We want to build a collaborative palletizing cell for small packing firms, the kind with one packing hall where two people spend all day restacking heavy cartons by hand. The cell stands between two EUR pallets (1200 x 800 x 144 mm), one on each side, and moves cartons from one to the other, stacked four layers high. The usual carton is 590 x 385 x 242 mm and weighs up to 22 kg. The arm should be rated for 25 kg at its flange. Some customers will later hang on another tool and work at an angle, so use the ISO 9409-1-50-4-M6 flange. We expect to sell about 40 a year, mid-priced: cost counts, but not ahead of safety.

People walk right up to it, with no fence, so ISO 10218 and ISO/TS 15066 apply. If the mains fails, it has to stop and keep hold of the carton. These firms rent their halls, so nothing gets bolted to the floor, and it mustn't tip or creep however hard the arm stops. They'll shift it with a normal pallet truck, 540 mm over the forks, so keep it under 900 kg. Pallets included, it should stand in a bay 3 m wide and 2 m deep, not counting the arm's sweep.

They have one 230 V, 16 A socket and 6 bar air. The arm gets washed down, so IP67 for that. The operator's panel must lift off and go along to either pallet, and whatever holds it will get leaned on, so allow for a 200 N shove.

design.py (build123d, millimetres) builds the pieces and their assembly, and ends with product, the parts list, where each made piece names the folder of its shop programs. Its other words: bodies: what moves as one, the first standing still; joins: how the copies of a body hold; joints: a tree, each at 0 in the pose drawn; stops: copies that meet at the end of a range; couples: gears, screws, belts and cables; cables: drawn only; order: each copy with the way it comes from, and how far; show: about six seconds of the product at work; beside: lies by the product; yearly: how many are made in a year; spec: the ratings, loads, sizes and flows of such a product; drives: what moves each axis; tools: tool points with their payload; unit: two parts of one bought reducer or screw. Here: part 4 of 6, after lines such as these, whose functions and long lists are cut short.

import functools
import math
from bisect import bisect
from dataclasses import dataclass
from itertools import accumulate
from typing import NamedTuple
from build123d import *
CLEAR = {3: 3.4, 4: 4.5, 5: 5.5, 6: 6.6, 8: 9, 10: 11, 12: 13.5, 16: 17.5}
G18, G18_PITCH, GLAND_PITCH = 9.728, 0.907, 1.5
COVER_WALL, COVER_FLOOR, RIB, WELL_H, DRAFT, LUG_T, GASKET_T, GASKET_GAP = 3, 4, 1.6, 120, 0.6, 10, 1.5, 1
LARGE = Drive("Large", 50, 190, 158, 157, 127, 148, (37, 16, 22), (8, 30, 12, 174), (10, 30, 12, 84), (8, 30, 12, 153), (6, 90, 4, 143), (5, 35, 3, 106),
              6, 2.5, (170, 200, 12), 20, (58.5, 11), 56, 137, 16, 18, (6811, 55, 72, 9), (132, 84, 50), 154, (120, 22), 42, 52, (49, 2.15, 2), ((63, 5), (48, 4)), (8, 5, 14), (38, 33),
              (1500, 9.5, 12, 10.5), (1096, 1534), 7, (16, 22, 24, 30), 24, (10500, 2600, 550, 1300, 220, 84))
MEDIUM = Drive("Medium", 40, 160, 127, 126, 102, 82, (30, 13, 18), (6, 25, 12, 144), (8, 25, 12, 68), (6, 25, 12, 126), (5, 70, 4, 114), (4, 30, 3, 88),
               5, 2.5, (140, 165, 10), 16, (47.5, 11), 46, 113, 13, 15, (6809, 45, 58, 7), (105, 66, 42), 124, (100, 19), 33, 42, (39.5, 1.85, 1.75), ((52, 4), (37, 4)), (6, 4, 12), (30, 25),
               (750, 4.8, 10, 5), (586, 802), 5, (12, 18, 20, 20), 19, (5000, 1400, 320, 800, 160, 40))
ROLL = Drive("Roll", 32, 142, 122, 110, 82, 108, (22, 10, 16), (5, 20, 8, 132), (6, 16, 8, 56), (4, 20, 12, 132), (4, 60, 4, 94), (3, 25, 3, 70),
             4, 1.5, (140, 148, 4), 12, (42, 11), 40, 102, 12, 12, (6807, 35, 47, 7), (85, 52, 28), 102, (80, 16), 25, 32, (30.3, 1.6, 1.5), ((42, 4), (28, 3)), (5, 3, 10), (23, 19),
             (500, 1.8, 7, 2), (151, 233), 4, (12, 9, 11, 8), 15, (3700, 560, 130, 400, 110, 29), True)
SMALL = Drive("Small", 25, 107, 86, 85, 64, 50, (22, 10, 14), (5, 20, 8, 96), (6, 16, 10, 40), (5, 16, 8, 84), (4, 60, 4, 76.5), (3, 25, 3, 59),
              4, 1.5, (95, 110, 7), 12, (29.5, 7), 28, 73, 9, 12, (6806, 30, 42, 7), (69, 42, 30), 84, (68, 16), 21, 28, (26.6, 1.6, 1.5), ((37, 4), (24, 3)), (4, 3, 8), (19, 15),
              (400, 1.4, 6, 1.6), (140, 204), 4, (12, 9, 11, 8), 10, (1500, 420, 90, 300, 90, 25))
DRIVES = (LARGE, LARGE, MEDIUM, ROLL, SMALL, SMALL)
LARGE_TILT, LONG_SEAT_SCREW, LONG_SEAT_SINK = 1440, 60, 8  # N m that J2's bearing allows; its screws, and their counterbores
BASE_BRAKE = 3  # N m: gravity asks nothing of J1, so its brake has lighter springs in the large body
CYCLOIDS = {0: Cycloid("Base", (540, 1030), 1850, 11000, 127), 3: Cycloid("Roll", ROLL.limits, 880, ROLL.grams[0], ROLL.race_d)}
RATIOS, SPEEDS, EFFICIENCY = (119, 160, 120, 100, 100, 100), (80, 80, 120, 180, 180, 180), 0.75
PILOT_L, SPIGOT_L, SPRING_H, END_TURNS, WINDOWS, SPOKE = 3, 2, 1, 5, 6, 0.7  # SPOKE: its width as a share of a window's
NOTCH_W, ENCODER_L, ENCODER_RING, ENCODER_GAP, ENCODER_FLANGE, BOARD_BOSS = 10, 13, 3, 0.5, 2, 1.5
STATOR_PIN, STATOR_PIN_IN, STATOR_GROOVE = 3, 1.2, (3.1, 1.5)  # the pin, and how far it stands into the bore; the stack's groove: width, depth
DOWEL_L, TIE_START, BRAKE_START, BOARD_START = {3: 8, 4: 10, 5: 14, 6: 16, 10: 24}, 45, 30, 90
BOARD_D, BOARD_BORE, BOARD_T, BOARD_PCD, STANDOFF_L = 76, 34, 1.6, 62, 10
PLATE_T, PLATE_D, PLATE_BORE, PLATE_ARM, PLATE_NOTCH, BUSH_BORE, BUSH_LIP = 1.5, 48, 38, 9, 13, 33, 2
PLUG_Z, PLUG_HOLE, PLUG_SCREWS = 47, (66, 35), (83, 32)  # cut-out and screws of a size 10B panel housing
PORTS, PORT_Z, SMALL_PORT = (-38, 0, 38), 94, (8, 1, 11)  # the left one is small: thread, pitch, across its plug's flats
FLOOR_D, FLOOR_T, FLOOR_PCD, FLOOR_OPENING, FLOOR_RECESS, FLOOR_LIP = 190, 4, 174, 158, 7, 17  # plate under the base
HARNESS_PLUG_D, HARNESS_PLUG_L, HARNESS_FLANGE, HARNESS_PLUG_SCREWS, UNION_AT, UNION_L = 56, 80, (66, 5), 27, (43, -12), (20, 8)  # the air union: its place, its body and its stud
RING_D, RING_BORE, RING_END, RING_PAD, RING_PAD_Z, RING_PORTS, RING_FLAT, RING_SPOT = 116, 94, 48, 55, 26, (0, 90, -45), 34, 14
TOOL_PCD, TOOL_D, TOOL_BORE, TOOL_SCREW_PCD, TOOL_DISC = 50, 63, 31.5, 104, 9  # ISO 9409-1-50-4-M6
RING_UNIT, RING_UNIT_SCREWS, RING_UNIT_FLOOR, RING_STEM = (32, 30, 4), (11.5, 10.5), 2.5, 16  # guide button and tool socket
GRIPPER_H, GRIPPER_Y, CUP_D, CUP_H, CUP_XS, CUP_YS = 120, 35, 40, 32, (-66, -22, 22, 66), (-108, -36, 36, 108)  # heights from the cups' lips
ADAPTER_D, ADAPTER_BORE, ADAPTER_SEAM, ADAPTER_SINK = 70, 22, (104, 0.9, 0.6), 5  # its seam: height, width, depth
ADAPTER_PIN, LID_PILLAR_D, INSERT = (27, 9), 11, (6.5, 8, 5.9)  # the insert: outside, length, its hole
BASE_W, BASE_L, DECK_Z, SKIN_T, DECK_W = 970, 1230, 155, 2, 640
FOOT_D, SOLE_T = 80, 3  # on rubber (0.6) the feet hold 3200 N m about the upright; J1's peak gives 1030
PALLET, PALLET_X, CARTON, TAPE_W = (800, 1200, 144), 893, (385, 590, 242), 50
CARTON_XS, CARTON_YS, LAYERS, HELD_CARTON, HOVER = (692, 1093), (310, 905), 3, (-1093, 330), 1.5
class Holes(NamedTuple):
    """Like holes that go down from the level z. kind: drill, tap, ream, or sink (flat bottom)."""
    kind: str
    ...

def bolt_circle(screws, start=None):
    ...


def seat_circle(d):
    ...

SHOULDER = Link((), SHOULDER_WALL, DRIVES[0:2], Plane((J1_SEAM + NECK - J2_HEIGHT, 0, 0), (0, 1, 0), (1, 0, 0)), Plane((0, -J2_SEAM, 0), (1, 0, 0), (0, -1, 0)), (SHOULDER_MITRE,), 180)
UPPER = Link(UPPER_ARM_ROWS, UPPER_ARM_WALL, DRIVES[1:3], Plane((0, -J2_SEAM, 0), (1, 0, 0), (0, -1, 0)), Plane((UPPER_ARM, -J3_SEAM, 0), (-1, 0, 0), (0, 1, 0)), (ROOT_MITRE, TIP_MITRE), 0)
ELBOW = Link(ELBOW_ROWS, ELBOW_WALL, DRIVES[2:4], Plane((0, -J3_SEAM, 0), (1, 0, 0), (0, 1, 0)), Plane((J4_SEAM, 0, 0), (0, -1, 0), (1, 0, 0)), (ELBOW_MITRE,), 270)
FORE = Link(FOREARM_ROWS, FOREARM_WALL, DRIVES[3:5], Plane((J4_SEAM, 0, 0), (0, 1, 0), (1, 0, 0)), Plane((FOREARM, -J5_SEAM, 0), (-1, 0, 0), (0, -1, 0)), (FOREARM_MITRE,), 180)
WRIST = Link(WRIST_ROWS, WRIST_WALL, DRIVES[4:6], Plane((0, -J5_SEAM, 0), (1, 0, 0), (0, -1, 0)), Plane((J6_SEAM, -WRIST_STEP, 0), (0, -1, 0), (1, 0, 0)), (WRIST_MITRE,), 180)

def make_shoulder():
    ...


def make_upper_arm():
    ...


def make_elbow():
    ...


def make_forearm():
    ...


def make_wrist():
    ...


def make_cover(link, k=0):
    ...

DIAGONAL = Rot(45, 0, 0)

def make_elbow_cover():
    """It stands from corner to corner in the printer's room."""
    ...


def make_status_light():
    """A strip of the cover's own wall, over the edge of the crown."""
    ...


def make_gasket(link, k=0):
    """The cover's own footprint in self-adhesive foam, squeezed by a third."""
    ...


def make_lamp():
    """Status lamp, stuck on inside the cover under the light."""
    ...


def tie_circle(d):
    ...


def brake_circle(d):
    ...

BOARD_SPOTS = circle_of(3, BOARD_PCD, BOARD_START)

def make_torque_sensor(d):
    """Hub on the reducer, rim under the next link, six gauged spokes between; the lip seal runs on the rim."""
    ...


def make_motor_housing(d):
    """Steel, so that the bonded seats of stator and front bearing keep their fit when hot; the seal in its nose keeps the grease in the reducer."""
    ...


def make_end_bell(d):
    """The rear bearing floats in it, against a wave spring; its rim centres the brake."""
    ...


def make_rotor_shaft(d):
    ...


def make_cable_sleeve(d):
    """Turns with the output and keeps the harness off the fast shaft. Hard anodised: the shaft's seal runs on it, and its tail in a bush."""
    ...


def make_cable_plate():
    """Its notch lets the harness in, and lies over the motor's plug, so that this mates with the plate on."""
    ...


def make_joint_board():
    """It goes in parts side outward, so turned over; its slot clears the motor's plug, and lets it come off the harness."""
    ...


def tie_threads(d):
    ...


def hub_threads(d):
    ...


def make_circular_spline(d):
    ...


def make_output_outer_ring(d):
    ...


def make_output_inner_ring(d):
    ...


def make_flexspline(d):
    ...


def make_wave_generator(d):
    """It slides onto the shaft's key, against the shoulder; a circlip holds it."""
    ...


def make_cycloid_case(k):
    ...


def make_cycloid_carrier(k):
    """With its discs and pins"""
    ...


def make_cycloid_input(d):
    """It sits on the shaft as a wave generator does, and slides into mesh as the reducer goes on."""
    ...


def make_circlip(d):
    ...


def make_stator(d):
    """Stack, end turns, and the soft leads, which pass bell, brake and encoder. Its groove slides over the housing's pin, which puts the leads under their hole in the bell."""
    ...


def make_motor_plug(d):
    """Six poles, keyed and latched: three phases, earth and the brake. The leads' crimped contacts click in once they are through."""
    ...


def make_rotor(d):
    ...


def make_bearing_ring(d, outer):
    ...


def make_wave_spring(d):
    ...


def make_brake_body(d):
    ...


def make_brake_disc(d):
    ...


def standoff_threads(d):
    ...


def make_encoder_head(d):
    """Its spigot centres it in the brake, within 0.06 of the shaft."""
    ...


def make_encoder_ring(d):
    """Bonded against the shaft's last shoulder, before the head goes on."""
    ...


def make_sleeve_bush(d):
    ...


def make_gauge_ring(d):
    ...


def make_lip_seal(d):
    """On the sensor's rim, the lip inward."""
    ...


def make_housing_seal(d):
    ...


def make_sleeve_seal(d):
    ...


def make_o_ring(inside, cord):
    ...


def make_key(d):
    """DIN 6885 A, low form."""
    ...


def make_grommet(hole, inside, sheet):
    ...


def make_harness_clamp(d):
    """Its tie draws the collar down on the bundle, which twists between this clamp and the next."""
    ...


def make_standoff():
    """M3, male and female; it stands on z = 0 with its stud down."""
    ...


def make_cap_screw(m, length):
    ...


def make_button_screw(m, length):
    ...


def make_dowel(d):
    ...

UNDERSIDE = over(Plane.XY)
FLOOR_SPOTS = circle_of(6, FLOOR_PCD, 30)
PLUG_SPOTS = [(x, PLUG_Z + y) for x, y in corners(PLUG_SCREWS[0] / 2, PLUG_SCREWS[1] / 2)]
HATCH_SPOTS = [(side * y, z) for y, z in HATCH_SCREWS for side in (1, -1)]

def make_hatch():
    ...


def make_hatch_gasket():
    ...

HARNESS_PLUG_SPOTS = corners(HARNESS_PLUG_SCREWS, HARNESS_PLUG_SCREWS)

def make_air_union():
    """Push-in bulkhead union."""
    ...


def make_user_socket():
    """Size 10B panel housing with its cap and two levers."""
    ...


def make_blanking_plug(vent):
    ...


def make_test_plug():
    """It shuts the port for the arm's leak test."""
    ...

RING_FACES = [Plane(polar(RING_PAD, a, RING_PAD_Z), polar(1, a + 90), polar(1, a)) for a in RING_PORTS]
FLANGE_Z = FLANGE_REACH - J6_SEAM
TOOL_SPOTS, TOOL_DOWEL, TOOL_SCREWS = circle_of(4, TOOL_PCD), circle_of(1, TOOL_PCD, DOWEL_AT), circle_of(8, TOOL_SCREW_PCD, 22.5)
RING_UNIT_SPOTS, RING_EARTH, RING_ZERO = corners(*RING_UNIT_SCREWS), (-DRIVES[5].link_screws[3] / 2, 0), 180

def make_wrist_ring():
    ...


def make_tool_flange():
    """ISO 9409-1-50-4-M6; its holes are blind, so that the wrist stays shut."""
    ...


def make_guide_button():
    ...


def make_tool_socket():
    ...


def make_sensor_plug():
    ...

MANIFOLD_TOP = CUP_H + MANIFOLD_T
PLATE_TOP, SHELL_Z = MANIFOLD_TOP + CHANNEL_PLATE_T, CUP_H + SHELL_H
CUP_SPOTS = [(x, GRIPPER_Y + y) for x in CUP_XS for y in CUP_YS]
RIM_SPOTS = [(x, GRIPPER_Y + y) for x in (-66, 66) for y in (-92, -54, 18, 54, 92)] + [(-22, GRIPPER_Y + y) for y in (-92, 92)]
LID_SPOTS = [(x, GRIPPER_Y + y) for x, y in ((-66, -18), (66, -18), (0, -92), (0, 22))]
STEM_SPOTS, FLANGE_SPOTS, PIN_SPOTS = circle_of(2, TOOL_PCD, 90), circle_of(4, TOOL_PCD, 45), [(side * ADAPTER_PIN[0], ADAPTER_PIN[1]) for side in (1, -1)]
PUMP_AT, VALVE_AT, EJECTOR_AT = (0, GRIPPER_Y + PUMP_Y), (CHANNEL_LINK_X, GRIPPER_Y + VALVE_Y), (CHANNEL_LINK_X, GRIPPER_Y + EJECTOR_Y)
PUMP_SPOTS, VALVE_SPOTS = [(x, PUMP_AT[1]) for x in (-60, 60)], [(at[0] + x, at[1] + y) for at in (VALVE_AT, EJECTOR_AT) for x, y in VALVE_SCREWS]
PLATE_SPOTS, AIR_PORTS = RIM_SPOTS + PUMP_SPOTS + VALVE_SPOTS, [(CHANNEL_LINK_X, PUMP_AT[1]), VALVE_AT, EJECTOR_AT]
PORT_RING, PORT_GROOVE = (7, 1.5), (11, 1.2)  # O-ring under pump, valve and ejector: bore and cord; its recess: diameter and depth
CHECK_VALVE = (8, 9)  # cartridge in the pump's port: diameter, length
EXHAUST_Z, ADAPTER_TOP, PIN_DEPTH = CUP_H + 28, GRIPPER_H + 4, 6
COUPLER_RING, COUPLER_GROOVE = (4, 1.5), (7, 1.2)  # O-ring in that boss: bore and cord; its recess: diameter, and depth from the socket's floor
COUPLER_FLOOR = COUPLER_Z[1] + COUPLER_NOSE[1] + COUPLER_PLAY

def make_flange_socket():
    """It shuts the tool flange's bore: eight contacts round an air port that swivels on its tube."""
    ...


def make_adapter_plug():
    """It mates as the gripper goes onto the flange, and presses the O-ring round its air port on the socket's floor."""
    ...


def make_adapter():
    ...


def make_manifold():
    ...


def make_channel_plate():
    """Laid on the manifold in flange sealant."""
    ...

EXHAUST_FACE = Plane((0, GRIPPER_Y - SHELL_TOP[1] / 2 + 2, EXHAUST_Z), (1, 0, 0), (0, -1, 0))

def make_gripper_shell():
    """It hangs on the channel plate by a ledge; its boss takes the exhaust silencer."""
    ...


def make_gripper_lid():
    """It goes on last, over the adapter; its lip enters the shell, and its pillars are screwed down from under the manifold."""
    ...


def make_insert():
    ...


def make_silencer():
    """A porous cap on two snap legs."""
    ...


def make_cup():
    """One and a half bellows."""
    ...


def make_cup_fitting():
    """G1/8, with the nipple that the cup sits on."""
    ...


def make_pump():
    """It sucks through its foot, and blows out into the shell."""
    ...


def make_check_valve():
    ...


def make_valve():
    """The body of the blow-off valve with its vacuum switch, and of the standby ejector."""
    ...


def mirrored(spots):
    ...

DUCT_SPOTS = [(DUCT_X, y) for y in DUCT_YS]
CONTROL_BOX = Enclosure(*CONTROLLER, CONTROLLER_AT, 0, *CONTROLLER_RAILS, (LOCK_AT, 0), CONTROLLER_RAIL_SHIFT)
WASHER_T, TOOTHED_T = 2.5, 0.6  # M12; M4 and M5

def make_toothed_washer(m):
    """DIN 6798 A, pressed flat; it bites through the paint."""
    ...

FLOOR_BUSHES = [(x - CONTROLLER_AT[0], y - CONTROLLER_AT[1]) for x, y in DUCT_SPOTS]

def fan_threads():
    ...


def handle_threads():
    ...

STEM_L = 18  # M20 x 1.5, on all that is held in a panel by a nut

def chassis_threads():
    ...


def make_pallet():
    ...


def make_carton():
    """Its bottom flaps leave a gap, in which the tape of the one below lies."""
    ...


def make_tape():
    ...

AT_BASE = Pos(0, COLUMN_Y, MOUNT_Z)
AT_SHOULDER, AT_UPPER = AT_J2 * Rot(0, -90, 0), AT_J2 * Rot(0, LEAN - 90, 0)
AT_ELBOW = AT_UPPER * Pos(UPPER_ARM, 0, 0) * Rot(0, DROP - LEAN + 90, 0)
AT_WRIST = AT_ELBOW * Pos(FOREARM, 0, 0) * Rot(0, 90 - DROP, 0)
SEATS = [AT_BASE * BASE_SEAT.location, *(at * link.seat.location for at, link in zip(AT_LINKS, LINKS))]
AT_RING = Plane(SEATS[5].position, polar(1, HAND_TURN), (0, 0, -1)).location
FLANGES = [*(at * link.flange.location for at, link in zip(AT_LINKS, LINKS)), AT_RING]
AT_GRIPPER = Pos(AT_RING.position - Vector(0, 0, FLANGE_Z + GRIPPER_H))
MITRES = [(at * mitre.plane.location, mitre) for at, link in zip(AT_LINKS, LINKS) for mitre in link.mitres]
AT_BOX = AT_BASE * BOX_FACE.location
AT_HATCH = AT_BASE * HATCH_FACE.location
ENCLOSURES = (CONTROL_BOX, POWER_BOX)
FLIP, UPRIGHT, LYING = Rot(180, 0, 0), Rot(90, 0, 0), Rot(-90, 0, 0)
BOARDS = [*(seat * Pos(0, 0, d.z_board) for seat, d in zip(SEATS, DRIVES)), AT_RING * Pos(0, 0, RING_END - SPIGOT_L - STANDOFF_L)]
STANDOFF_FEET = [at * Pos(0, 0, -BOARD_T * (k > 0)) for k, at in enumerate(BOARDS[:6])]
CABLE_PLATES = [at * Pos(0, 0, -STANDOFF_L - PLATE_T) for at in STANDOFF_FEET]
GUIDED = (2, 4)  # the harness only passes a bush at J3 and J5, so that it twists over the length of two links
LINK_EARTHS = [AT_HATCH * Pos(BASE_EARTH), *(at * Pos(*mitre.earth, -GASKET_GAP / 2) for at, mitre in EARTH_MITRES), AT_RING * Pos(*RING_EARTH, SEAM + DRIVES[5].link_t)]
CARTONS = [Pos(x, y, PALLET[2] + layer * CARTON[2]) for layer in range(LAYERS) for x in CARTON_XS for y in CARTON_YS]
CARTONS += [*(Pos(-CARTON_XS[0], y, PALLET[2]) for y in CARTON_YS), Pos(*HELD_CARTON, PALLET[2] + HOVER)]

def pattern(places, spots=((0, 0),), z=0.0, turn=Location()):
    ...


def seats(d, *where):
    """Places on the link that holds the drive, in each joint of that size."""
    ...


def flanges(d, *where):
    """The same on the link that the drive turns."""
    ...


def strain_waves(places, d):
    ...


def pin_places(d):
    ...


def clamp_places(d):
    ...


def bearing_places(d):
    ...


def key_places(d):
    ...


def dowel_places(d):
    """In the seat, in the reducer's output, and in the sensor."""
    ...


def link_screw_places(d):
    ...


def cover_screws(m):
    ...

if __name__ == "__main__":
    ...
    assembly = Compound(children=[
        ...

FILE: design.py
        *[at * make_button_screw(4, 10) for at in pattern(AT_BASE, FLOOR_SPOTS, FLOOR_RECESS - FLOOR_T, FLIP) + pattern(AT_BASE, HARNESS_PLUG_SPOTS, FLOOR_RECESS - FLOOR_T - HARNESS_FLANGE[1], FLIP)],  # Floor screw
        AT_BASE * Pos(*UNION_AT, FLOOR_RECESS - FLOOR_T) * FLIP * make_air_union(),  # Air union-1
        AT_HATCH * Pos(0, 0, GASKET_GAP - GASKET_T) * make_hatch_gasket(),  # Hatch gasket-1
        AT_HATCH * make_hatch(),  # Hatch-1
        AT_BOX * Pos(0, PLUG_Z) * make_user_socket(),  # User socket-1
        *[at * make_cap_screw(4, 12) for at in pattern(AT_HATCH, HATCH_SPOTS, GASKET_GAP + COVER_FLOOR) + pattern(AT_BOX, PLUG_SPOTS, 4)],  # Base screw
        AT_BOX * Pos(PORTS[0], PORT_Z) * make_test_plug(),  # Test plug-1
        AT_BOX * Pos(PORTS[2], PORT_Z) * make_blanking_plug(False),  # Blanking plug-1
        AT_BOX * Pos(PORTS[1], PORT_Z) * make_blanking_plug(True),  # Vent plug-1
        AT_SHOULDER * make_shoulder(),  # Shoulder-1
        AT_UPPER * make_upper_arm(),  # Upper arm-1
        AT_ELBOW * make_elbow(),  # Elbow-1
        AT_ELBOW * make_forearm(),  # Forearm-1
        AT_WRIST * make_wrist(),  # Wrist-1
        MITRES[0][0] * make_cover(SHOULDER),  # Shoulder cover-1
        MITRES[0][0] * Pos(0, 0, GASKET_GAP / 2 - GASKET_T) * make_gasket(SHOULDER),  # Shoulder gasket-1
        MITRES[1][0] * make_cover(UPPER),  # Upper arm root cover-1
        MITRES[1][0] * Pos(0, 0, GASKET_GAP / 2 - GASKET_T) * make_gasket(UPPER),  # Upper arm root gasket-1
        MITRES[2][0] * make_cover(UPPER, 1),  # Upper arm tip cover-1
        MITRES[2][0] * Pos(0, 0, GASKET_GAP / 2 - GASKET_T) * make_gasket(UPPER, 1),  # Upper arm tip gasket-1
        MITRES[3][0] * DIAGONAL.inverse() * make_elbow_cover(),  # Elbow cover-1
        MITRES[3][0] * Pos(0, 0, GASKET_GAP / 2 - GASKET_T) * make_gasket(ELBOW),  # Elbow gasket-1
        MITRES[4][0] * make_cover(FORE),  # Forearm cover-1
        MITRES[4][0] * Pos(0, 0, GASKET_GAP / 2 - GASKET_T) * make_gasket(FORE),  # Forearm gasket-1
        MITRES[5][0] * make_cover(WRIST),  # Wrist cover-1
        MITRES[5][0] * Pos(0, 0, GASKET_GAP / 2 - GASKET_T) * make_gasket(WRIST),  # Wrist gasket-1
        MITRES[0][0] * make_status_light(),  # Status light-1
        MITRES[0][0] * make_lamp(),  # Status lamp-1
        *[at * make_cap_screw(5, 14) for at in cover_screws(5)],  # Large cover screw
        *[at * make_cap_screw(4, 12) for at in cover_screws(4)],  # Small cover screw
        *[at * make_toothed_washer(4) for at in LINK_EARTHS],  # Link earth washer
        *[at * make_button_screw(4, 8) for at in pattern(LINK_EARTHS, z=TOOTHED_T)],  # Link earth screw
        SEATS[0] * make_cycloid_case(0),  # Base reducer case-1
        FLANGES[0] * make_cycloid_carrier(0),  # Base reducer carrier-1
        SEATS[0] * make_cycloid_input(LARGE),  # Base reducer input gear-1
        SEATS[0] * make_brake_body(LARGE),  # Base brake body-1
        SEATS[0] * make_brake_disc(LARGE),  # Base brake disc-1
        *[at * make_dowel(STATOR_PIN) for at in (place for d in (LARGE, MEDIUM, ROLL, SMALL) for place in pin_places(d))],  # Stator pin
        *[at * make_motor_housing(LARGE) for at in seats(LARGE)],  # Large motor housing
        *[at * make_end_bell(LARGE) for at in seats(LARGE)],  # Large end bell
        *[at * make_rotor_shaft(LARGE) for at in seats(LARGE)],  # Large rotor shaft
        *[at * make_stator(LARGE) for at in seats(LARGE)],  # Large stator
        *[at * make_motor_plug(LARGE) for at in seats(LARGE)],  # Large motor plug
        *[at * make_rotor(LARGE) for at in seats(LARGE)],  # Large rotor
        *[at * make_circular_spline(LARGE) for at in strain_waves(SEATS, LARGE)],  # Large circular spline
        *[at * make_output_outer_ring(LARGE) for at in strain_waves(SEATS, LARGE)],  # Large output outer ring
        *[at * make_wave_generator(LARGE) for at in strain_waves(SEATS, LARGE)],  # Large wave generator
        *[at * make_output_inner_ring(LARGE) for at in strain_waves(FLANGES, LARGE)],  # Large output inner ring
        *[at * make_flexspline(LARGE) for at in strain_waves(FLANGES, LARGE)],  # Large flexspline
        *[at * make_circlip(LARGE) for at in seats(LARGE)],  # Large circlip
        SEATS[1] * make_brake_body(LARGE),  # Large brake body-1
        SEATS[1] * make_brake_disc(LARGE),  # Large brake disc-1
        *[at * make_encoder_head(LARGE) for at in seats(LARGE)],  # Large encoder head
        *[at * make_encoder_ring(LARGE) for at in seats(LARGE)],  # Large encoder ring
        *[at * make_sleeve_bush(LARGE) for at in seats(LARGE)],  # Large sleeve bush
        *[at * make_lip_seal(LARGE) for at in seats(LARGE)],  # Large lip seal
        *[at * make_housing_seal(LARGE) for at in seats(LARGE)],  # Large housing seal
        *[at * make_sleeve_seal(LARGE) for at in seats(LARGE)],  # Large sleeve seal
        *[at * make_torque_sensor(LARGE) for at in flanges(LARGE)],  # Large torque sensor
        *[at * make_cable_sleeve(LARGE) for at in flanges(LARGE)],  # Large cable sleeve
        *[at * make_gauge_ring(LARGE) for at in flanges(LARGE)],  # Large gauge ring
        *[at * make_bearing_ring(LARGE, True) for at in bearing_places(LARGE)],  # Large bearing outer ring
        *[at * make_bearing_ring(LARGE, False) for at in bearing_places(LARGE)],  # Large bearing inner ring
        *[at * make_wave_spring(LARGE) for at in seats(LARGE)],  # Large wave spring
        *[at * make_harness_clamp(LARGE) for at in clamp_places(LARGE)],  # Large harness clamp
        *[at * make_key(LARGE) for at in key_places(LARGE)],  # Large key
        *[at * make_dowel(LARGE.dowel) for at in dowel_places(LARGE)],  # Large dowel
        *[at * make_o_ring(LARGE.pilot_d, LARGE.cord) for at in seats(LARGE, [(0, 0)], LARGE.z_seat + 0.4 * LARGE.cord)],  # Large O-ring
        *[at * make_cap_screw(*LARGE.seat_screws[:2]) for at in pattern(SEATS[0], seat_circle(LARGE), LARGE.z_flange)],  # Large seat screw
        *[at * make_cap_screw(LARGE.seat_screws[0], LONG_SEAT_SCREW) for at in pattern(SEATS[1], seat_circle(LARGE), LARGE.z_out - 1 - LONG_SEAT_SINK)],  # Long seat screw
        *[at * make_cap_screw(*LARGE.hub_screws[:2]) for at in flanges(LARGE, bolt_circle(LARGE.hub_screws), LARGE.z_hub)],  # Large hub screw
        *[at * make_cap_screw(*LARGE.link_screws[:2]) for at in link_screw_places(LARGE)],  # Large link screw
        *[at * make_cap_screw(*LARGE.tie_screws[:2]) for at in seats(LARGE, tie_circle(LARGE), LARGE.z_brake - SPIGOT_L, FLIP)],  # Large tie screw
        *[at * make_cap_screw(*LARGE.brake_screws[:2]) for at in seats(LARGE, brake_circle(LARGE), LARGE.z_encoder - ENCODER_FLANGE, FLIP)],  # Large brake screw
        *[at * make_motor_housing(MEDIUM) for at in seats(MEDIUM)],  # Medium motor housing
        *[at * make_end_bell(MEDIUM) for at in seats(MEDIUM)],  # Medium end bell
        *[at * make_rotor_shaft(MEDIUM) for at in seats(MEDIUM)],  # Medium rotor shaft
        *[at * make_stator(MEDIUM) for at in seats(MEDIUM)],  # Medium stator
        *[at * make_motor_plug(MEDIUM) for at in seats(MEDIUM)],  # Medium motor plug
        *[at * make_rotor(MEDIUM) for at in seats(MEDIUM)],  # Medium rotor
        *[at * make_circular_spline(MEDIUM) for at in strain_waves(SEATS, MEDIUM)],  # Medium circular spline
        *[at * make_output_outer_ring(MEDIUM) for at in strain_waves(SEATS, MEDIUM)],  # Medium output outer ring
        *[at * make_wave_generator(MEDIUM) for at in strain_waves(SEATS, MEDIUM)],  # Medium wave generator
        *[at * make_output_inner_ring(MEDIUM) for at in strain_waves(FLANGES, MEDIUM)],  # Medium output inner ring
        *[at * make_flexspline(MEDIUM) for at in strain_waves(FLANGES, MEDIUM)],  # Medium flexspline
        *[at * make_circlip(MEDIUM) for at in seats(MEDIUM)],  # Medium circlip
        *[at * make_brake_body(MEDIUM) for at in seats(MEDIUM)],  # Medium brake body
        *[at * make_brake_disc(MEDIUM) for at in seats(MEDIUM)],  # Medium brake disc
        *[at * make_encoder_head(MEDIUM) for at in seats(MEDIUM)],  # Medium encoder head
        *[at * make_encoder_ring(MEDIUM) for at in seats(MEDIUM)],  # Medium encoder ring
        *[at * make_sleeve_bush(MEDIUM) for at in seats(MEDIUM)],  # Medium sleeve bush
        *[at * make_lip_seal(MEDIUM) for at in seats(MEDIUM)],  # Medium lip seal
        *[at * make_housing_seal(MEDIUM) for at in seats(MEDIUM)],  # Medium housing seal
        *[at * make_sleeve_seal(MEDIUM) for at in seats(MEDIUM)],  # Medium sleeve seal
        *[at * make_torque_sensor(MEDIUM) for at in flanges(MEDIUM)],  # Medium torque sensor
        *[at * make_cable_sleeve(MEDIUM) for at in flanges(MEDIUM)],  # Medium cable sleeve
        *[at * make_gauge_ring(MEDIUM) for at in flanges(MEDIUM)],  # Medium gauge ring
        *[at * make_bearing_ring(MEDIUM, True) for at in bearing_places(MEDIUM)],  # Medium bearing outer ring
        *[at * make_bearing_ring(MEDIUM, False) for at in bearing_places(MEDIUM)],  # Medium bearing inner ring
        *[at * make_wave_spring(MEDIUM) for at in seats(MEDIUM)],  # Medium wave spring
        *[at * make_key(MEDIUM) for at in key_places(MEDIUM)],  # Medium key
        *[at * make_dowel(MEDIUM.dowel) for at in dowel_places(MEDIUM)],  # Medium dowel
        *[at * make_o_ring(MEDIUM.pilot_d, MEDIUM.cord) for at in seats(MEDIUM, [(0, 0)], MEDIUM.z_seat + 0.4 * MEDIUM.cord)],  # Medium O-ring
        *[at * make_cap_screw(*MEDIUM.seat_screws[:2]) for at in seats(MEDIUM, seat_circle(MEDIUM), MEDIUM.z_flange)],  # Medium seat screw
        *[at * make_cap_screw(*MEDIUM.hub_screws[:2]) for at in flanges(MEDIUM, bolt_circle(MEDIUM.hub_screws), MEDIUM.z_hub)],  # Medium hub screw
        *[at * make_cap_screw(*MEDIUM.link_screws[:2]) for at in link_screw_places(MEDIUM)],  # Medium link screw
        *[at * make_cap_screw(*MEDIUM.tie_screws[:2]) for at in seats(MEDIUM, tie_circle(MEDIUM), MEDIUM.z_brake - SPIGOT_L, FLIP)],  # Medium tie screw
        *[at * make_cap_screw(*MEDIUM.brake_screws[:2]) for at in seats(MEDIUM, brake_circle(MEDIUM), MEDIUM.z_encoder - ENCODER_FLANGE, FLIP)],  # Medium brake screw
        *[at * make_motor_housing(ROLL) for at in seats(ROLL)],  # Roll motor housing
        *[at * make_end_bell(ROLL) for at in seats(ROLL)],  # Roll end bell
        *[at * make_rotor_shaft(ROLL) for at in seats(ROLL)],  # Roll rotor shaft

        *[at * make_stator(ROLL) for at in seats(ROLL)],  # Roll stator
        *[at * make_motor_plug(ROLL) for at in seats(ROLL)],  # Roll motor plug
        *[at * make_rotor(ROLL) for at in seats(ROLL)],  # Roll rotor
        SEATS[3] * make_cycloid_case(3),  # Roll reducer case-1
        FLANGES[3] * make_cycloid_carrier(3),  # Roll reducer carrier-1
        SEATS[3] * make_cycloid_input(ROLL),  # Roll reducer input gear-1
        *[at * make_circlip(ROLL) for at in seats(ROLL)],  # Roll circlip
        *[at * make_brake_body(ROLL) for at in seats(ROLL)],  # Roll brake body
        *[at * make_brake_disc(ROLL) for at in seats(ROLL)],  # Roll brake disc
        *[at * make_encoder_head(ROLL) for at in seats(ROLL)],  # Roll encoder head
        *[at * make_encoder_ring(ROLL) for at in seats(ROLL)],  # Roll encoder ring
        *[at * make_sleeve_bush(ROLL) for at in seats(ROLL)],  # Roll sleeve bush
        *[at * make_lip_seal(ROLL) for at in seats(ROLL)],  # Roll lip seal
        *[at * make_housing_seal(ROLL) for at in seats(ROLL)],  # Roll housing seal
        *[at * make_sleeve_seal(ROLL) for at in seats(ROLL)],  # Roll sleeve seal
        *[at * make_torque_sensor(ROLL) for at in flanges(ROLL)],  # Roll torque sensor
        *[at * make_cable_sleeve(ROLL) for at in flanges(ROLL)],  # Roll cable sleeve
        *[at * make_gauge_ring(ROLL) for at in flanges(ROLL)],  # Roll gauge ring
        *[at * make_bearing_ring(ROLL, True) for at in bearing_places(ROLL)],  # Roll bearing outer ring
        *[at * make_bearing_ring(ROLL, False) for at in bearing_places(ROLL)],  # Roll bearing inner ring
        *[at * make_wave_spring(ROLL) for at in seats(ROLL)],  # Roll wave spring
        *[at * make_harness_clamp(ROLL) for at in clamp_places(ROLL)],  # Roll harness clamp
        *[at * make_key(ROLL) for at in key_places(ROLL)],  # Roll key
        *[at * make_dowel(ROLL.dowel) for at in dowel_places(ROLL)],  # Roll dowel
        *[at * make_o_ring(ROLL.pilot_d, ROLL.cord) for at in seats(ROLL, [(0, 0)], ROLL.z_seat + 0.4 * ROLL.cord)],  # Roll O-ring
        *[at * make_cap_screw(*ROLL.seat_screws[:2]) for at in seats(ROLL, seat_circle(ROLL), ROLL.z_flange)],  # Roll seat screw
        *[at * make_cap_screw(*ROLL.hub_screws[:2]) for at in flanges(ROLL, bolt_circle(ROLL.hub_screws), ROLL.z_hub)],  # Roll hub screw
        *[at * make_cap_screw(*ROLL.link_screws[:2]) for at in link_screw_places(ROLL)],  # Roll link screw
        *[at * make_cap_screw(*ROLL.tie_screws[:2]) for at in seats(ROLL, tie_circle(ROLL), ROLL.z_brake - SPIGOT_L, FLIP)],  # Roll tie screw
        *[at * make_cap_screw(*ROLL.brake_screws[:2]) for at in seats(ROLL, brake_circle(ROLL), ROLL.z_encoder - ENCODER_FLANGE, FLIP)],  # Roll brake screw
        *[at * make_motor_housing(SMALL) for at in seats(SMALL)],  # Small motor housing
        *[at * make_end_bell(SMALL) for at in seats(SMALL)],  # Small end bell
        *[at * make_rotor_shaft(SMALL) for at in seats(SMALL)],  # Small rotor shaft
        *[at * make_stator(SMALL) for at in seats(SMALL)],  # Small stator
        *[at * make_motor_plug(SMALL) for at in seats(SMALL)],  # Small motor plug
        *[at * make_rotor(SMALL) for at in seats(SMALL)],  # Small rotor
        *[at * make_circular_spline(SMALL) for at in strain_waves(SEATS, SMALL)],  # Small circular spline
        *[at * make_output_outer_ring(SMALL) for at in strain_waves(SEATS, SMALL)],  # Small output outer ring
        *[at * make_wave_generator(SMALL) for at in strain_waves(SEATS, SMALL)],  # Small wave generator
        *[at * make_output_inner_ring(SMALL) for at in strain_waves(FLANGES, SMALL)],  # Small output inner ring
        *[at * make_flexspline(SMALL) for at in strain_waves(FLANGES, SMALL)],  # Small flexspline
        *[at * make_circlip(SMALL) for at in seats(SMALL)],  # Small circlip
        *[at * make_brake_body(SMALL) for at in seats(SMALL)],  # Small brake body
        *[at * make_brake_disc(SMALL) for at in seats(SMALL)],  # Small brake disc
        *[at * make_encoder_head(SMALL) for at in seats(SMALL)],  # Small encoder head
        *[at * make_encoder_ring(SMALL) for at in seats(SMALL)],  # Small encoder ring
        *[at * make_sleeve_bush(SMALL) for at in seats(SMALL)],  # Small sleeve bush
        *[at * make_lip_seal(SMALL) for at in seats(SMALL)],  # Small lip seal
        *[at * make_housing_seal(SMALL) for at in seats(SMALL)],  # Small housing seal
        *[at * make_sleeve_seal(SMALL) for at in seats(SMALL)],  # Small sleeve seal
        *[at * make_torque_sensor(SMALL) for at in flanges(SMALL)],  # Small torque sensor
        *[at * make_cable_sleeve(SMALL) for at in flanges(SMALL)],  # Small cable sleeve
        *[at * make_gauge_ring(SMALL) for at in flanges(SMALL)],  # Small gauge ring
        *[at * make_bearing_ring(SMALL, True) for at in bearing_places(SMALL)],  # Small bearing outer ring
        *[at * make_bearing_ring(SMALL, False) for at in bearing_places(SMALL)],  # Small bearing inner ring
        *[at * make_wave_spring(SMALL) for at in seats(SMALL)],  # Small wave spring
        *[at * make_harness_clamp(SMALL) for at in clamp_places(SMALL)],  # Small harness clamp
        *[at * make_key(SMALL) for at in key_places(SMALL)],  # Small key
        *[at * make_dowel(SMALL.dowel) for at in dowel_places(SMALL)],  # Small dowel
        *[at * make_o_ring(SMALL.pilot_d, SMALL.cord) for at in seats(SMALL, [(0, 0)], SMALL.z_seat + 0.4 * SMALL.cord)],  # Small O-ring
        *[at * make_cap_screw(*SMALL.seat_screws[:2]) for at in seats(SMALL, seat_circle(SMALL), SMALL.z_flange)],  # Small seat screw
        *[at * make_cap_screw(*SMALL.hub_screws[:2]) for at in flanges(SMALL, bolt_circle(SMALL.hub_screws), SMALL.z_hub)],  # Small hub screw
        *[at * make_cap_screw(*SMALL.link_screws[:2]) for at in link_screw_places(SMALL)],  # Small link screw
        *[at * make_cap_screw(*SMALL.tie_screws[:2]) for at in seats(SMALL, tie_circle(SMALL), SMALL.z_brake - SPIGOT_L, FLIP)],  # Small tie screw
        *[at * make_cap_screw(*SMALL.brake_screws[:2]) for at in seats(SMALL, brake_circle(SMALL), SMALL.z_encoder - ENCODER_FLANGE, FLIP)],  # Small brake screw
        *[at * make_joint_board() for at in pattern(BOARDS[1:], turn=FLIP)],  # Joint board
        *[at * make_standoff() for at in pattern(STANDOFF_FEET, BOARD_SPOTS, 0, FLIP) + pattern(BOARDS[6], BOARD_SPOTS, STANDOFF_L, FLIP)],  # Standoff
        *[at * make_cable_plate() for at in CABLE_PLATES],  # Cable plate
        *[at * make_cap_screw(3, 6) for at in pattern([*CABLE_PLATES, BOARDS[6] * Pos(0, 0, -BOARD_T)], BOARD_SPOTS, 0, FLIP)],  # Board screw
        *[at * make_grommet(PLATE_BORE, BUSH_BORE, PLATE_T) for at in [*pattern(CONTROL_BOX.place, FLOOR_BUSHES), *(box.place * box.back.location * Pos(box.link) for box in ENCLOSURES), *(CABLE_PLATES[k] for k in GUIDED)]],  # Cable bush
        *[at * make_grommet(PLATE_BORE, BUSH_BORE, SKIN_T) for at in pattern(Location(), DUCT_SPOTS, DECK_Z - SKIN_T)],  # Deck bush
        AT_RING * make_wrist_ring(),  # Wrist ring-1
        AT_RING * make_tool_flange(),  # Tool flange-1
        AT_GRIPPER * make_flange_socket(),  # Flange socket-1
        *[at * make_cap_screw(4, 12) for at in pattern(AT_RING, TOOL_SCREWS, RING_END + TOOL_DISC - 4.5)],  # Flange screw
        AT_RING * RING_FACES[0].location * make_guide_button(),  # Guide button-1
        AT_RING * RING_FACES[1].location * make_tool_socket(),  # Tool socket-1
        AT_RING * RING_FACES[2].location * make_sensor_plug(),  # Sensor plug-1
        *[at * make_cap_screw(3, 8) for at in pattern([AT_RING * face.location for face in RING_FACES[:2]], RING_UNIT_SPOTS, RING_UNIT_FLOOR)],  # Ring screw
        AT_RING * Pos(*TOOL_DOWEL[0], FLANGE_Z - DOWEL_L[6] / 2) * make_dowel(6),  # Tool dowel-1
        AT_GRIPPER * make_adapter(),  # Adapter-1
        AT_GRIPPER * make_adapter_plug(),  # Adapter plug-1
        AT_GRIPPER * Pos(0, 0, COUPLER_FLOOR - COUPLER_GROOVE[1] / 2) * make_o_ring(*COUPLER_RING),  # Coupler O-ring-1
        *[at * make_cap_screw(6, 90) for at in pattern(AT_GRIPPER, FLANGE_SPOTS, CUP_H + ADAPTER_SINK, FLIP)],  # Adapter screw
        AT_GRIPPER * make_manifold(),  # Manifold-1
        *[at * make_dowel(5) for at in pattern(AT_GRIPPER, PIN_SPOTS, MANIFOLD_TOP - PIN_DEPTH)],  # Manifold dowel
        AT_GRIPPER * Pos(0, 0, MANIFOLD_TOP) * make_channel_plate(),  # Channel plate-1
        *[at * make_cap_screw(4, 10) for at in pattern(AT_GRIPPER, RIM_SPOTS, PLATE_TOP)],  # Plate screw
        AT_GRIPPER * Pos(*PUMP_AT, PLATE_TOP) * make_pump(),  # Vacuum pump-1
        AT_GRIPPER * Pos(*AIR_PORTS[0], PLATE_TOP + PORT_GROOVE[1]) * make_check_valve(),  # Check valve-1
        AT_GRIPPER * Pos(*VALVE_AT, PLATE_TOP) * make_valve(),  # Blow-off valve-1
        AT_GRIPPER * Pos(*EJECTOR_AT, PLATE_TOP) * make_valve(),  # Standby ejector-1
        *[at * make_o_ring(*PORT_RING) for at in pattern(AT_GRIPPER, AIR_PORTS, PLATE_TOP + PORT_GROOVE[1] / 2)],  # Port O-ring
        *[at * make_cap_screw(4, 14) for at in pattern(AT_GRIPPER, PUMP_SPOTS + VALVE_SPOTS, PLATE_TOP + 4)],  # Pump screw
        AT_GRIPPER * make_gripper_shell(),  # Gripper shell-1
        AT_GRIPPER * make_gripper_lid(),  # Gripper lid-1
        *[at * make_insert() for at in pattern(AT_GRIPPER, LID_SPOTS, PLATE_TOP)],  # Lid insert
        *[at * make_cap_screw(4, 25) for at in pattern(AT_GRIPPER, LID_SPOTS, CUP_H, FLIP)],  # Gripper lid screw
        AT_GRIPPER * EXHAUST_FACE.location * make_silencer(),  # Silencer-1
        *[at * make_cap_screw(6, 25) for at in pattern(AT_GRIPPER, STEM_SPOTS, CUP_H + ADAPTER_SINK, FLIP)],  # Manifold screw
        *[at * make_cup() for at in pattern(AT_GRIPPER, CUP_SPOTS)],  # Suction cup
        *[at * make_cup_fitting() for at in pattern(AT_GRIPPER, CUP_SPOTS)],  # Cup fitting
        *[at * make_pallet() for at in pattern(Location(), mirrored([(PALLET_X, PALLET[1] / 2)]))],  # Pallet
        *[at * make_carton() for at in CARTONS],  # Carton
        *[at * make_tape() for at in CARTONS],  # Carton tape
    ])


# ================================================================ The product
UP, DOWN, FRONT, REAR, LEFT, RIGHT = (0, 0, 1), (0, 0, -1), (0, -1, 0), (0, 1, 0), (-1, 0, 0), (1, 0, 0)
BODIES = ("cell", "shoulder", "upper arm", "elbow", "forearm", "wrist", "hand")
CASTINGS = ("Arm base", "Shoulder", "Upper arm", "Elbow", "Forearm", "Wrist", "Wrist ring")
COVERS = ("Shoulder", "Upper arm root", "Upper arm tip", "Elbow", "Forearm", "Wrist")
COVER_BODIES, BOXES = (1, 2, 2, 3, 4, 5), ("Controller", "Cabinet")
BLUE, WHITE, GREY, LIGHT_GREY, DARK_GREY = "#0f4596 paint", "#f4f4f2 paint", "#77777a paint", "#a9b3b0 paint", "#55565a paint"
STEEL, ALUMINIUM, CAST = "mild steel S235", "aluminium 6061-T6", "aluminium A356"  # the foundry delivers the castings heat treated to T6


def xyz(vector):
    return [round(v, 3) + 0.0 for v in vector]


def way(at, direction=UP):
    return (at * Pos(direction)).position - at.position


def copies(name, count=1, first=0):
    return [f"{name}-{first + k + 1}" for k in range(count)]


OWN_PARTS = {(0, "brake body"): "Base", (0, "brake disc"): "Base", (1, "seat screw"): "Long"}  # in which J1 and J2 differ


def of_joint(k, *parts, count=1):
    """The copies of the parts that belong to joint k."""
    names = [[f"{OWN_PARTS.get((j, part), DRIVES[j].name)} {part}" for j in range(k + 1)] for part in parts]
    return [copy for so_far in names for copy in copies(so_far[k], count, so_far[:k].count(so_far[k]) * count)]


def screws_of(k, kind):
    return of_joint(k, f"{kind} screw", count=getattr(DRIVES[k], f"{kind}_screws")[2])


def reducer_of(k):
    """Its parts that stand, those that turn with the output, and its input."""
    if k in CYCLOIDS:
        case, carrier, gear = (f"{CYCLOIDS[k].name} reducer {part}-1" for part in ("case", "carrier", "input gear"))
        return [case], [carrier], gear
    parts = [f"{DRIVES[k].name} {part}-{DRIVES[1:k].count(DRIVES[k]) + 1}" for part in ("circular spline", "output outer ring", "output inner ring", "flexspline", "wave generator")]
    return parts[:2], parts[2:4], parts[4]


def grip_of(k):
    """What the harness passes in joint k's cable plate."""
    if k in GUIDED:
        return f"Cable bush-{5 + GUIDED.index(k)}"
    return f"{DRIVES[k].name} harness clamp-{1 + sum(DRIVES[j] is DRIVES[k] and j not in GUIDED for j in range(k))}"


def earth_of(k):
    return [f"Link earth washer-{k + 1}", f"Link earth screw-{k + 1}"]


def screws_of_cover(k):
    m = MITRES[k][1].m
    return copies(f"{'Large' if m == 5 else 'Small'} cover screw", len(MITRES[k][1].spots), sum(len(mitre.spots) for _, mitre in MITRES[:k] if mitre.m == m))


def threads(holes, plane=Plane.XY):
    return [{"male": False, "d": h.d, "pitch": h.pitch, "from": xyz(plane.from_local_coords((x, y, h.z))), "to": xyz(plane.from_local_coords((x, y, h.z - h.depth)))}
            for h in holes for x, y in h.spots]


def stud(d, pitch, length, z=0):
    return [{"male": True, "d": d, "pitch": pitch, "from": [0, 0, z], "to": [0, 0, z - length]}]


def made(material, finish, *names):
    return {name: {"folder": name.lower().replace(" ", "_"), "material": material, "finish": finish} for name in names}


def unit(name, finish, material, grams, **more):
    return {"bought": name, "finish": finish, "material": material, "grams": grams, **more}


def standard(**kinds):
    return {name.replace("_", " "): {"bought": size} for name, size in kinds.items()}


def bright(**kinds):
    return {name: entry | {"finish": "zinc steel"} for name, entry in standard(**kinds).items()}


def ring_grams(outside, inside, width, density):
    return round(math.pi / 4 * (outside ** 2 - inside ** 2) * width * density / 1000, 1)


def cycloid_pieces(k):
    d, (name, limits, tilt, grams, _) = DRIVES[k], CYCLOIDS[k]
    gear = f"hollow cycloidal reducer {RATIOS[k]} to 1, {limits[0]} N m, with main bearings for {tilt} N m of tilt"
    return {f"{name} reducer case": unit(gear, "blackened steel", "steel", round(0.47 * grams), threads=threads(tie_threads(d), UNDERSIDE)),
            f"{name} reducer carrier": unit(gear, "steel", "steel", round(0.51 * grams), threads=threads(hub_threads(d))),
            f"{name} reducer input gear": unit(gear, "steel", "steel", round(0.02 * grams))}


def strain_wave_pieces(d):
    spline, outer, inner, cup, cam = (round(share * d.grams[0]) for share in ((0.28, 0.32, 0.27, 0.03, 0.1) if d is LARGE else (0.4, 0.32, 0.12, 0.04, 0.12)))
    gear = f"hollow strain wave reducer size {d.size} with crossed roller output bearing" + f" for {LARGE_TILT} N m of tilt" * (d is LARGE)
    return {f"{d.name} circular spline": unit(gear, "steel", "steel", spline, threads=threads(tie_threads(d), UNDERSIDE)),
            f"{d.name} output outer ring": unit(gear, "blackened steel", "steel", outer),
            f"{d.name} output inner ring": unit(gear, "steel", "steel", inner, threads=threads(hub_threads(d))),
            f"{d.name} flexspline": unit(gear, "steel", "steel", cup),
            f"{d.name} wave generator": unit(gear, "blackened steel", "steel", cam)}


def brake_pieces(name, d, torque):
    stop = f"spring-applied disc brake {d.brake[0]} x {d.brake[1]}, 24 V {d.rating[2]} W, {torque} N m"
    return {f"{name} brake body": unit(stop, "zinc steel", "steel", round(0.88 * d.grams[3])), f"{name} brake disc": unit(stop, "blackened steel", "steel", round(0.12 * d.grams[3]))}


def drive_pieces(d):
    _, stator, rotor, _, encoder, bearing = d.grams
    motor = f"frameless AC servo motor {d.motor[0]} x {d.motor[2]}, 200 V {d.rating[0]} W, {d.rating[1]} N m"
    ball = f"thin-section ball bearing {d.bearing[0]}-2RS"
    coder = f"two-channel safety ring encoder, absolute over 4096 turns without a battery, {d.tail_d} bore, 9 V"
    pieces = {
        **made("steel C45", "steel", f"{d.name} motor housing", f"{d.name} end bell"),
        **made(ALUMINIUM, "aluminium", f"{d.name} cable sleeve"),
        **made("alloy steel 42CrMo4", "steel", f"{d.name} torque sensor", f"{d.name} rotor shaft")}
    bought = {
        "stator": unit(motor, "copper", "steel", stator),
        "motor plug": unit(f"keyed six-pole motor plug with latch, 600 V {d.plug[3]} A", "black plastic", "PA6", round(0.0015 * math.prod(d.plug[:3]), 1)),
        "rotor": unit(motor, "dark grey paint", "steel", rotor),
        "circlip": unit(f"circlip DIN 471 {d.keyed_d} x {d.clip[2]}", "blackened steel", "spring steel", ring_grams(1.1 * d.keyed_d + 2, d.clip[0], d.clip[2], 7.8), flexible=True),
        "bearing outer ring": unit(ball, "steel", "steel", round(0.55 * bearing)),
        "bearing inner ring": unit(ball, "steel", "steel", round(0.45 * bearing)),
        "wave spring": unit(f"bearing preload wave washer for a {d.bearing[2]} bore, 2.5 free, {SPRING_H} fitted", "steel", "spring steel", round(0.03 * d.bearing[2], 1)),
        **({"harness clamp": unit(f"split rubber grommet with tie collar, {d.bundle_d} in {PLATE_BORE}", "black rubber", "rubber EPDM", 6)} if clamp_places(d) else {}),
        "encoder head": unit(coder, "black plastic", "aluminium", round(0.8 * encoder), threads=threads(standoff_threads(d), UNDERSIDE)),
        "encoder ring": unit(coder, "steel", "steel", round(0.1 * encoder)),
        "sleeve bush": unit(f"plain bearing bush {d.sleeve[0]} x {d.sleeve[0] + 3} x 6, dry running", "#d8c878 plastic", "acetal (POM)", ring_grams(d.sleeve[0] + 3, d.sleeve[0], 6, 1.4)),
        "gauge ring": unit(f"two separate strain gauge bridges, 1000 ohms, on a flex ring {d.link_pilot_d} across, 5 V", "#c08a2e plastic", "polyimide", 8),
        **{name: unit("radial shaft seal {} x {} x {}".format(*sizes), "black rubber", "rubber NBR", ring_grams(sizes[1], sizes[0], sizes[2], 0.8))
           for name, sizes in (("lip seal", d.seal), ("housing seal", (d.bearing[1], *d.shaft_seals[0])), ("sleeve seal", (d.sleeve[0], *d.shaft_seals[1])))},
        "key": unit("parallel key DIN 6885 A {} x {} x {}".format(*d.key), "steel", "steel C45", round(0.007 * math.prod(d.key), 1)),
        "O-ring": {"bought": f"ORING {d.pilot_d}x{d.cord}"},
        "dowel": {"bought": f"ISO2338 {d.dowel}x{DOWEL_L[d.dowel]}"},
        **{f"{kind} screw": {"bought": "ISO4762 M{}x{}".format(*getattr(d, f"{kind}_screws"))} for kind in ("seat", "hub", "link", "tie", "brake")}}
    return pieces | brake_pieces(d.name, d, d.rating[3]) | {f"{d.name} {part}": entry for part, entry in bought.items()}


PENDANT, BEACON, SWITCH = "tablet teach pendant, 24 V 15 W, with enabling switch and two-channel emergency stop", "LED beacon 24 V 2 W", "rotary main switch 230 V 20 A, for four screws on 36 x 36"
CUP, LOCK = "bellows suction cup 40 on a G1/8 fitting with sealing ring and self-closing valve", "quarter-turn cam lock with its own stops and detent"
FOOT = f"levelling foot M16 x 42, pad {FOOT_D} with a rubber sole, 24 across flats"
REGULATOR, PANEL_STEM = "filter regulator G1/4 with shut-off, wall bracket and push-in elbows", stud(20, GLAND_PITCH, STEM_L)
PIECES = {
    **made(STEEL, BLUE, "Bed plate", "Front plate", "Inner rail", "Outer rail", "Leg", "Ballast plate", "Foot plate", "Column", "Gusset", "Top plate", "Controller rail", "Cabinet rail",
           "Post foot", "Lower post", "Upper post", "Post head", "Head end", "Head lid", "Front deck", "Rear deck", "Side cover", "Nose"),
    **made(STEEL, DARK_GREY, "Controller case", "Controller hinge wall", "Controller end wall", "Controller door", "Fan plate", "Keeper"),
    **made(STEEL, LIGHT_GREY, "Cabinet case", "Cabinet hinge wall", "Cabinet end wall", "Cabinet door"),
    **made(STEEL, "#2a2a2a paint", "Cradle"),
    **made(STEEL, "zinc steel", "Floor plate", "Cable plate"),
    **made(CAST, GREY, "Arm base"),
    **made(CAST, WHITE, *CASTINGS[1:6]),
    **made("PC-ABS", WHITE, *(f"{name} cover" for name in COVERS[:3])),
    **made("PA12", WHITE, *(f"{name} cover" for name in COVERS[3:])),
    **made("PA12", GREY, "Hatch"),
    **made("PA12", "#f2f4f4 plastic", "Status light"),
    **made("PETG", WHITE, "Gripper shell"),
    **made("PETG", "#303033 paint", "Gripper lid"),
    **made("foam", "#b8b8b8 rubber", *(f"{name} gasket" for name in COVERS), "Hatch gasket"),  # closed-cell EPDM
    **made(ALUMINIUM, GREY, "Wrist ring"),
    **made(ALUMINIUM, "aluminium", "Adapter", "Manifold"),
    **made("aluminium 5052-H32", "aluminium", "Channel plate"),
    **made("steel C45", "blackened steel", "Tool flange"),
    **made("FR4", "green plastic", "Joint board"),
    **drive_pieces(LARGE), **drive_pieces(MEDIUM), **drive_pieces(ROLL), **drive_pieces(SMALL),
    **cycloid_pieces(0), **strain_wave_pieces(LARGE), **strain_wave_pieces(MEDIUM), **cycloid_pieces(3), **strain_wave_pieces(SMALL), **brake_pieces("Base", LARGE, BASE_BRAKE),
    **standard(Long_seat_screw=f"ISO4762 M{LARGE.seat_screws[0]}x{LONG_SEAT_SCREW}", Stator_pin=f"ISO2338 {STATOR_PIN}x{DOWEL_L[STATOR_PIN]}"),
    **standard(Foot_nut="ISO4035 M16", Washer="ISO7089 M12", Ballast_bolt="ISO4017 M12x120", Column_screw="ISO10642 M12x35", Bracket_screw="ISO7380 M5x10",
               Controller_bolt="ISO4762 M8x60", Cabinet_bolt="ISO4762 M8x40", Hinge_screw="TAPPING 2.9x6.5", Sheet_screw="TAPPING 2.9x6.5", Wall_screw="TAPPING 2.9x6.5", Fan_screw="ISO7380 M4x12",
               Case_screw="ISO7380 M5x10", Earth_stud="ISO7380 M5x16", Earth_nut="ISO4032 M5", Panel_nut="ISO4035 M20x1.5", Base_dowel="ISO2338 10x24",
               Base_bolt="ISO4762 M12x45", Floor_screw="ISO7380 M4x10", Base_screw="ISO4762 M4x12", Large_cover_screw="ISO4762 M5x14", Small_cover_screw="ISO4762 M4x12",
               Board_screw="ISO4762 M3x6", Flange_screw="ISO4762 M4x12", Ring_screw="ISO4762 M3x8", Tool_dowel="ISO2338 6x16", Adapter_screw="ISO4762 M6x90", Plate_screw="ISO4762 M4x10",
               Pump_screw="ISO4762 M4x14", Manifold_screw="ISO4762 M6x25", Manifold_dowel="ISO2338 5x14", Gripper_lid_screw="ISO4762 M4x25", Cradle_nut="ISO7040 M5", Clinch_stud="STUD M5x12"),
    **bright(Switch_screw="ISO7380 M4x12", Deck_screw="ISO7380 M6x10", Lid_screw="ISO7380 M4x8", Post_bolt="ISO4017 M8x25", Cradle_screw="ISO7380 M5x16", Earth_screw="ISO7380 M5x10", Link_earth_screw="ISO7380 M4x8"),
    "Port O-ring": {"bought": "ORING {}x{}".format(*PORT_RING)},
    "Coupler O-ring": {"bought": "ORING {}x{}".format(*COUPLER_RING)},
    "Flange socket": unit(f"sealed panel socket {ADAPTER_BORE} across, keyed, eight contacts 24 V 3 A and an air port", "black plastic", "PA6", 9),
    "Adapter plug": unit(f"panel plug {ADAPTER_BORE} across, keyed, eight contacts 24 V 3 A and an air port", "black plastic", "PA6", 10),
    "Diamond pin": unit("diamond dowel pin 10 p6 x 24, hardened and ground", "steel", "steel", 12),
    "Lid insert": unit(f"self-tapping threaded insert M4, {INSERT[0]} x {INSERT[1]}", "brass", "brass", 1.3,
                       threads=threads([Holes("tap", 4, [(0, 0)], INSERT[1], INSERT[1], True)]) + stud(INSERT[0], -0.75, INSERT[1], INSERT[1])),
    "Levelling foot": unit(FOOT, "zinc steel", "steel", 390, threads=stud(16, 2, 42, 62)),
    "Foot sole": unit(FOOT, "black rubber", "rubber NBR", 18),
    "Toothed washer": unit("toothed lock washer DIN 6798 A 5.3", "zinc steel", "steel", 0.3),
    "Link earth washer": unit("toothed lock washer DIN 6798 A 4.3", "zinc steel", "steel", 0.2),
    "Filter regulator": unit(REGULATOR, "#c9cac6 paint", "aluminium", 330),
    "Regulator knob": unit(REGULATOR, "#3c4148 plastic", "PA6", 25),
    "Air elbow": unit(REGULATOR, "black plastic", "PA6", 15),
    "Air inlet": unit("compressed air coupling plug M16 x 1.5, with a push-in 8 behind", "brass", "brass", 55, threads=stud(16, GLAND_PITCH, 14)),
    **{f"{name} leaf": unit("butt hinge 35 x 68", DARK_GREY, "steel", 18) for name in ("Case", "Door")},
    **{f"{name} spacer": unit(f"spacer tube 13 x {CLEAR[8]} x {box.rail_h - box.rail.wall}", "zinc steel", "steel", box.rail_h / 2) for name, box in zip(BOXES, ENCLOSURES)},
    "Fan": unit("axial fan 92 x 25, 24 V 3 W", "black plastic", "PA6", 95, threads=threads(fan_threads())),
    "Fan guard": unit("wire finger guard for a 92 fan", "chrome", "steel", 30),
    "Handle": unit("bow handle 120, M5", "chrome", "steel", 108, threads=threads(handle_threads(), UNDERSIDE)),
    "Controller chassis": unit("robot controller chassis 230 V 3000 W: six-axis servo amplifier with encoder inputs, main board, safety board with brake outputs, braking resistor", "aluminium", "aluminium", 11000,
                               threads=threads(chassis_threads(), UNDERSIDE)),
    "Door breaker": unit("door-mounted rotary circuit breaker 230 V 16 A, with two locating pegs", "black plastic", "PA6", 180, threads=PANEL_STEM),
    "Door lock": unit(LOCK, "chrome", "zinc", 45, threads=PANEL_STEM),
    "Lock insert": unit(LOCK, "chrome", "zinc", 14),
    "Lock tongue": unit(LOCK, "zinc steel", "steel", 15),
    "Terminal block": unit("rail terminal block 230 V 24 A, live and neutral", "#9a9a9a plastic", "PA6", 40),
    "Earth terminal": unit("protective earth rail terminal, 6 mm2, whose steel foot clamps the rail", "#9cc41e plastic", "PA6", 30),
    "Buffer module": unit("rail capacitor buffer 24 V 10 A for 2 s, with a mains failure output", "aluminium", "aluminium", 600),
    "Mains inlet": unit("panel mains inlet 230 V 16 A with earth", "#2456a8 plastic", "PA6", 45, threads=PANEL_STEM),
    "DIN rail": unit("mounting rail TS 35 x 7.5", "zinc steel", "steel", 180),
    "Circuit breaker": unit("two-pole circuit breaker (fuse) 230 V 16 A with 30 mA residual current trip", "#dcdcdc plastic", "PA6", 230),
    "Power supply": unit("rail power supply 230 V to 24 V 10 A, with earth terminal", "aluminium", "aluminium", 900),
    "Branch fuse": unit("eight-way electronic fuse 24 V, 1 to 4 A a way", "#9a9a9a plastic", "PA6", 140),
    "Safety relay": unit("two-channel safety relay 24 V", "#e8c21a plastic", "PA6", 300),
    "Palletizing computer": unit("fanless rail computer with network switch, 24 V 20 W", "dark grey paint", "aluminium", 1200),
    "Beacon base": unit(BEACON, "black plastic", "PC", 60, threads=PANEL_STEM),
    "Beacon dome": unit(BEACON, "clear", "PC", 16),
    "Main switch": unit(SWITCH, "#e8c21a plastic", "PA6", 70),
    "Main switch handle": unit(SWITCH, "#c81e1e plastic", "PA6", 14),
    "Pendant holder": unit(PENDANT, "#2c2c2e plastic", "ABS", 700),
    "Tablet": unit(PENDANT, "#050505 plastic", "PC-ABS", 520),
    "Stop collar": unit(PENDANT, "#e8c21a plastic", "PA6", 6),
    "Stop button": unit(PENDANT, "#c81e1e plastic", "PA6", 30),
    "Pendant lead": unit("plug-in pendant lead, 8 across", "black plastic", "PVC", 12),
    "Pendant socket": unit("keyed panel socket M20, twelve poles 24 V 2 A, with its plug", "black plastic", "PA6", 40, threads=PANEL_STEM),
    "Harness plug": unit(f"round connector {HARNESS_PLUG_D} across, keyed: 24 power contacts 600 V 25 A, 64 signal contacts, earth first", "zinc steel", "aluminium", 430),
    "Air union": unit("push-in bulkhead union 8 to 4, M10 x 1", "brass", "brass", 22, threads=stud(10, 1, UNION_L[1])),
    "User socket": unit("panel housing size 10B with insert and cap", GREY, "aluminium", 240),
    "Blanking plug": unit("blanking plug M16 x 1.5", GREY, "brass", 35, threads=stud(16, GLAND_PITCH, 9)),
    "Test plug": unit("hexagon screw plug M8 x 1 with collar and seal", GREY, "brass", 9, threads=stud(*SMALL_PORT[:2], 8)),
    "Vent plug": unit("membrane vent plug M16 x 1.5", GREY, "PA6", 6, threads=stud(16, GLAND_PITCH, 9)),

    "Status lamp": unit("self-adhesive RGB LED strip 24 V 2 W", "white plastic", "polyimide", 6),
    "Standoff": unit("hexagon standoff M3 x 10, male and female", "brass", "brass", 2, threads=stud(3, 0.5, 6) + threads([Holes("tap", 3, [(0, 0)], STANDOFF_L, 6.5)])),
    "Cable bush": unit("rubber grommet 33 in 38", "black rubber", "rubber EPDM", 3),
    "Head bush": unit("rubber grommet 22 in 25", "black rubber", "rubber EPDM", 2),
    "Deck bush": unit("rubber grommet 33 in 38, for 2 sheet", "black rubber", "rubber EPDM", 3),
    "Guide button": unit("sealed push button 24 V for hand guiding, on a flange", GREY, "PA6", 14),
    "Tool socket": unit("twin M8 tool socket with caps, on a sealed flange", GREY, "PA6", 22),
    "Sensor plug": unit("M8 panel socket with cap", GREY, "brass", 7, threads=stud(8, 1.25, 9)),
    "Vacuum pump": unit("brushless vacuum pump 24 V 50 W, 48 l/min, manifold mounted", "black plastic", "aluminium", 420),
    "Blow-off valve": unit("blow-off solenoid valve with vacuum switch, 24 V 2 W", "#2456a8 plastic", "aluminium", 60),
    "Check valve": unit(f"check valve cartridge {CHECK_VALVE[0]} across, for vacuum", "white plastic", "acetal (POM)", 0.5),
    "Standby ejector": unit("vacuum ejector with check valve and normally open supply valve, 24 V 1 W, 30 l/min at 6 bar", "#2456a8 plastic", "aluminium", 70),
    "Silencer": unit("snap-in exhaust silencer 12", "#9a9a9a plastic", "PA6", 3),
    "Suction cup": unit(CUP, "#eeeeea plastic", "silicone", 8),
    "Cup fitting": unit(CUP, "aluminium", "aluminium", 5, threads=stud(G18, G18_PITCH, 7, CUP_H + 7)),
    "Pallet": unit("EUR pallet 1200 x 800", "#b5854a paint", "pine", 23000, prop=True),
    "Carton": unit("filled carton 590 x 385 x 242", "#ecd2b4 paint", "card", 20000, prop=True),
    "Carton tape": unit("packing tape 50", "#123f8c plastic", "PVC", 3, prop=True),
}

# ---------------------------------------------------------------- Bodies and joins
RING_PARTS = ["Tool flange-1", "Flange socket-1", *copies("Flange screw", 8), "Guide button-1", "Tool socket-1", *copies("Ring screw", 8), "Sensor plug-1", "Joint board-6", *copies("Standoff", 3, 18),
              *copies("Board screw", 3, 18), *earth_of(6)]
CUPS = [*copies("Suction cup", len(CUP_SPOTS)), *copies("Cup fitting", len(CUP_SPOTS))]
PUMP_SCREWS, PORT_RINGS = copies("Pump screw", len(PUMP_SPOTS + VALVE_SPOTS)), copies("Port O-ring", len(AIR_PORTS))
GRIPPER_PARTS = ["Tool dowel-1", "Adapter-1", "Adapter plug-1", "Coupler O-ring-1", *copies("Adapter screw", 4), "Manifold-1", *copies("Manifold dowel", 2), *copies("Manifold screw", 2), "Channel plate-1",
                 *copies("Plate screw", len(RIM_SPOTS)), "Vacuum pump-1", "Check valve-1", "Blow-off valve-1", "Standby ejector-1", *PUMP_SCREWS, *PORT_RINGS, "Gripper shell-1", "Gripper lid-1",
                 *copies("Lid insert", 4), *copies("Gripper lid screw", 4), "Silencer-1", *CUPS]
HELD = [f"Carton-{len(CARTONS)}", f"Carton tape-{len(CARTONS)}"]
bodies = {body: [f"{casting}-1"] for body, casting in zip(BODIES, CASTINGS)}
bodies["hand"] += RING_PARTS + GRIPPER_PARTS + HELD  # only the vacuum holds the carton to the hand, and the blow-off frees it
bodies["shoulder"] += ["Status light-1", "Status lamp-1"]
for k, name in enumerate(BOXES):
    bodies[f"{name.lower()} door"] = [f"{name} door-1", *copies("Door leaf", 2, 2 * k), *copies("Hinge screw", 6, 12 * k), f"Door lock-{k + 1}", f"Panel nut-{5 + 2 * k}",
                                      f"Clinch stud-{k + 1}", f"Toothed washer-{k + 3}", f"Earth nut-{k + 3}"]
    bodies[f"{name.lower()} lock"] = [f"Lock insert-{k + 1}", f"Lock tongue-{k + 1}"]
bodies["controller door"] += ["Fan plate-1", "Fan-1", "Fan guard-1", *copies("Fan screw", 4), *copies("Sheet screw", 4), "Door breaker-1", "Panel nut-4"]
IN_THE_WAY = {"right cartons": (range(0, 4 * LAYERS, 4), FRONT), "left front carton": ([4 * LAYERS], FRONT), "left rear carton": ([4 * LAYERS + 1], REAR)}  # of the doors
bodies |= {body: [f"{name}-{k + 1}" for k in stack for name in ("Carton", "Carton tape")] for body, (stack, _) in IN_THE_WAY.items()}
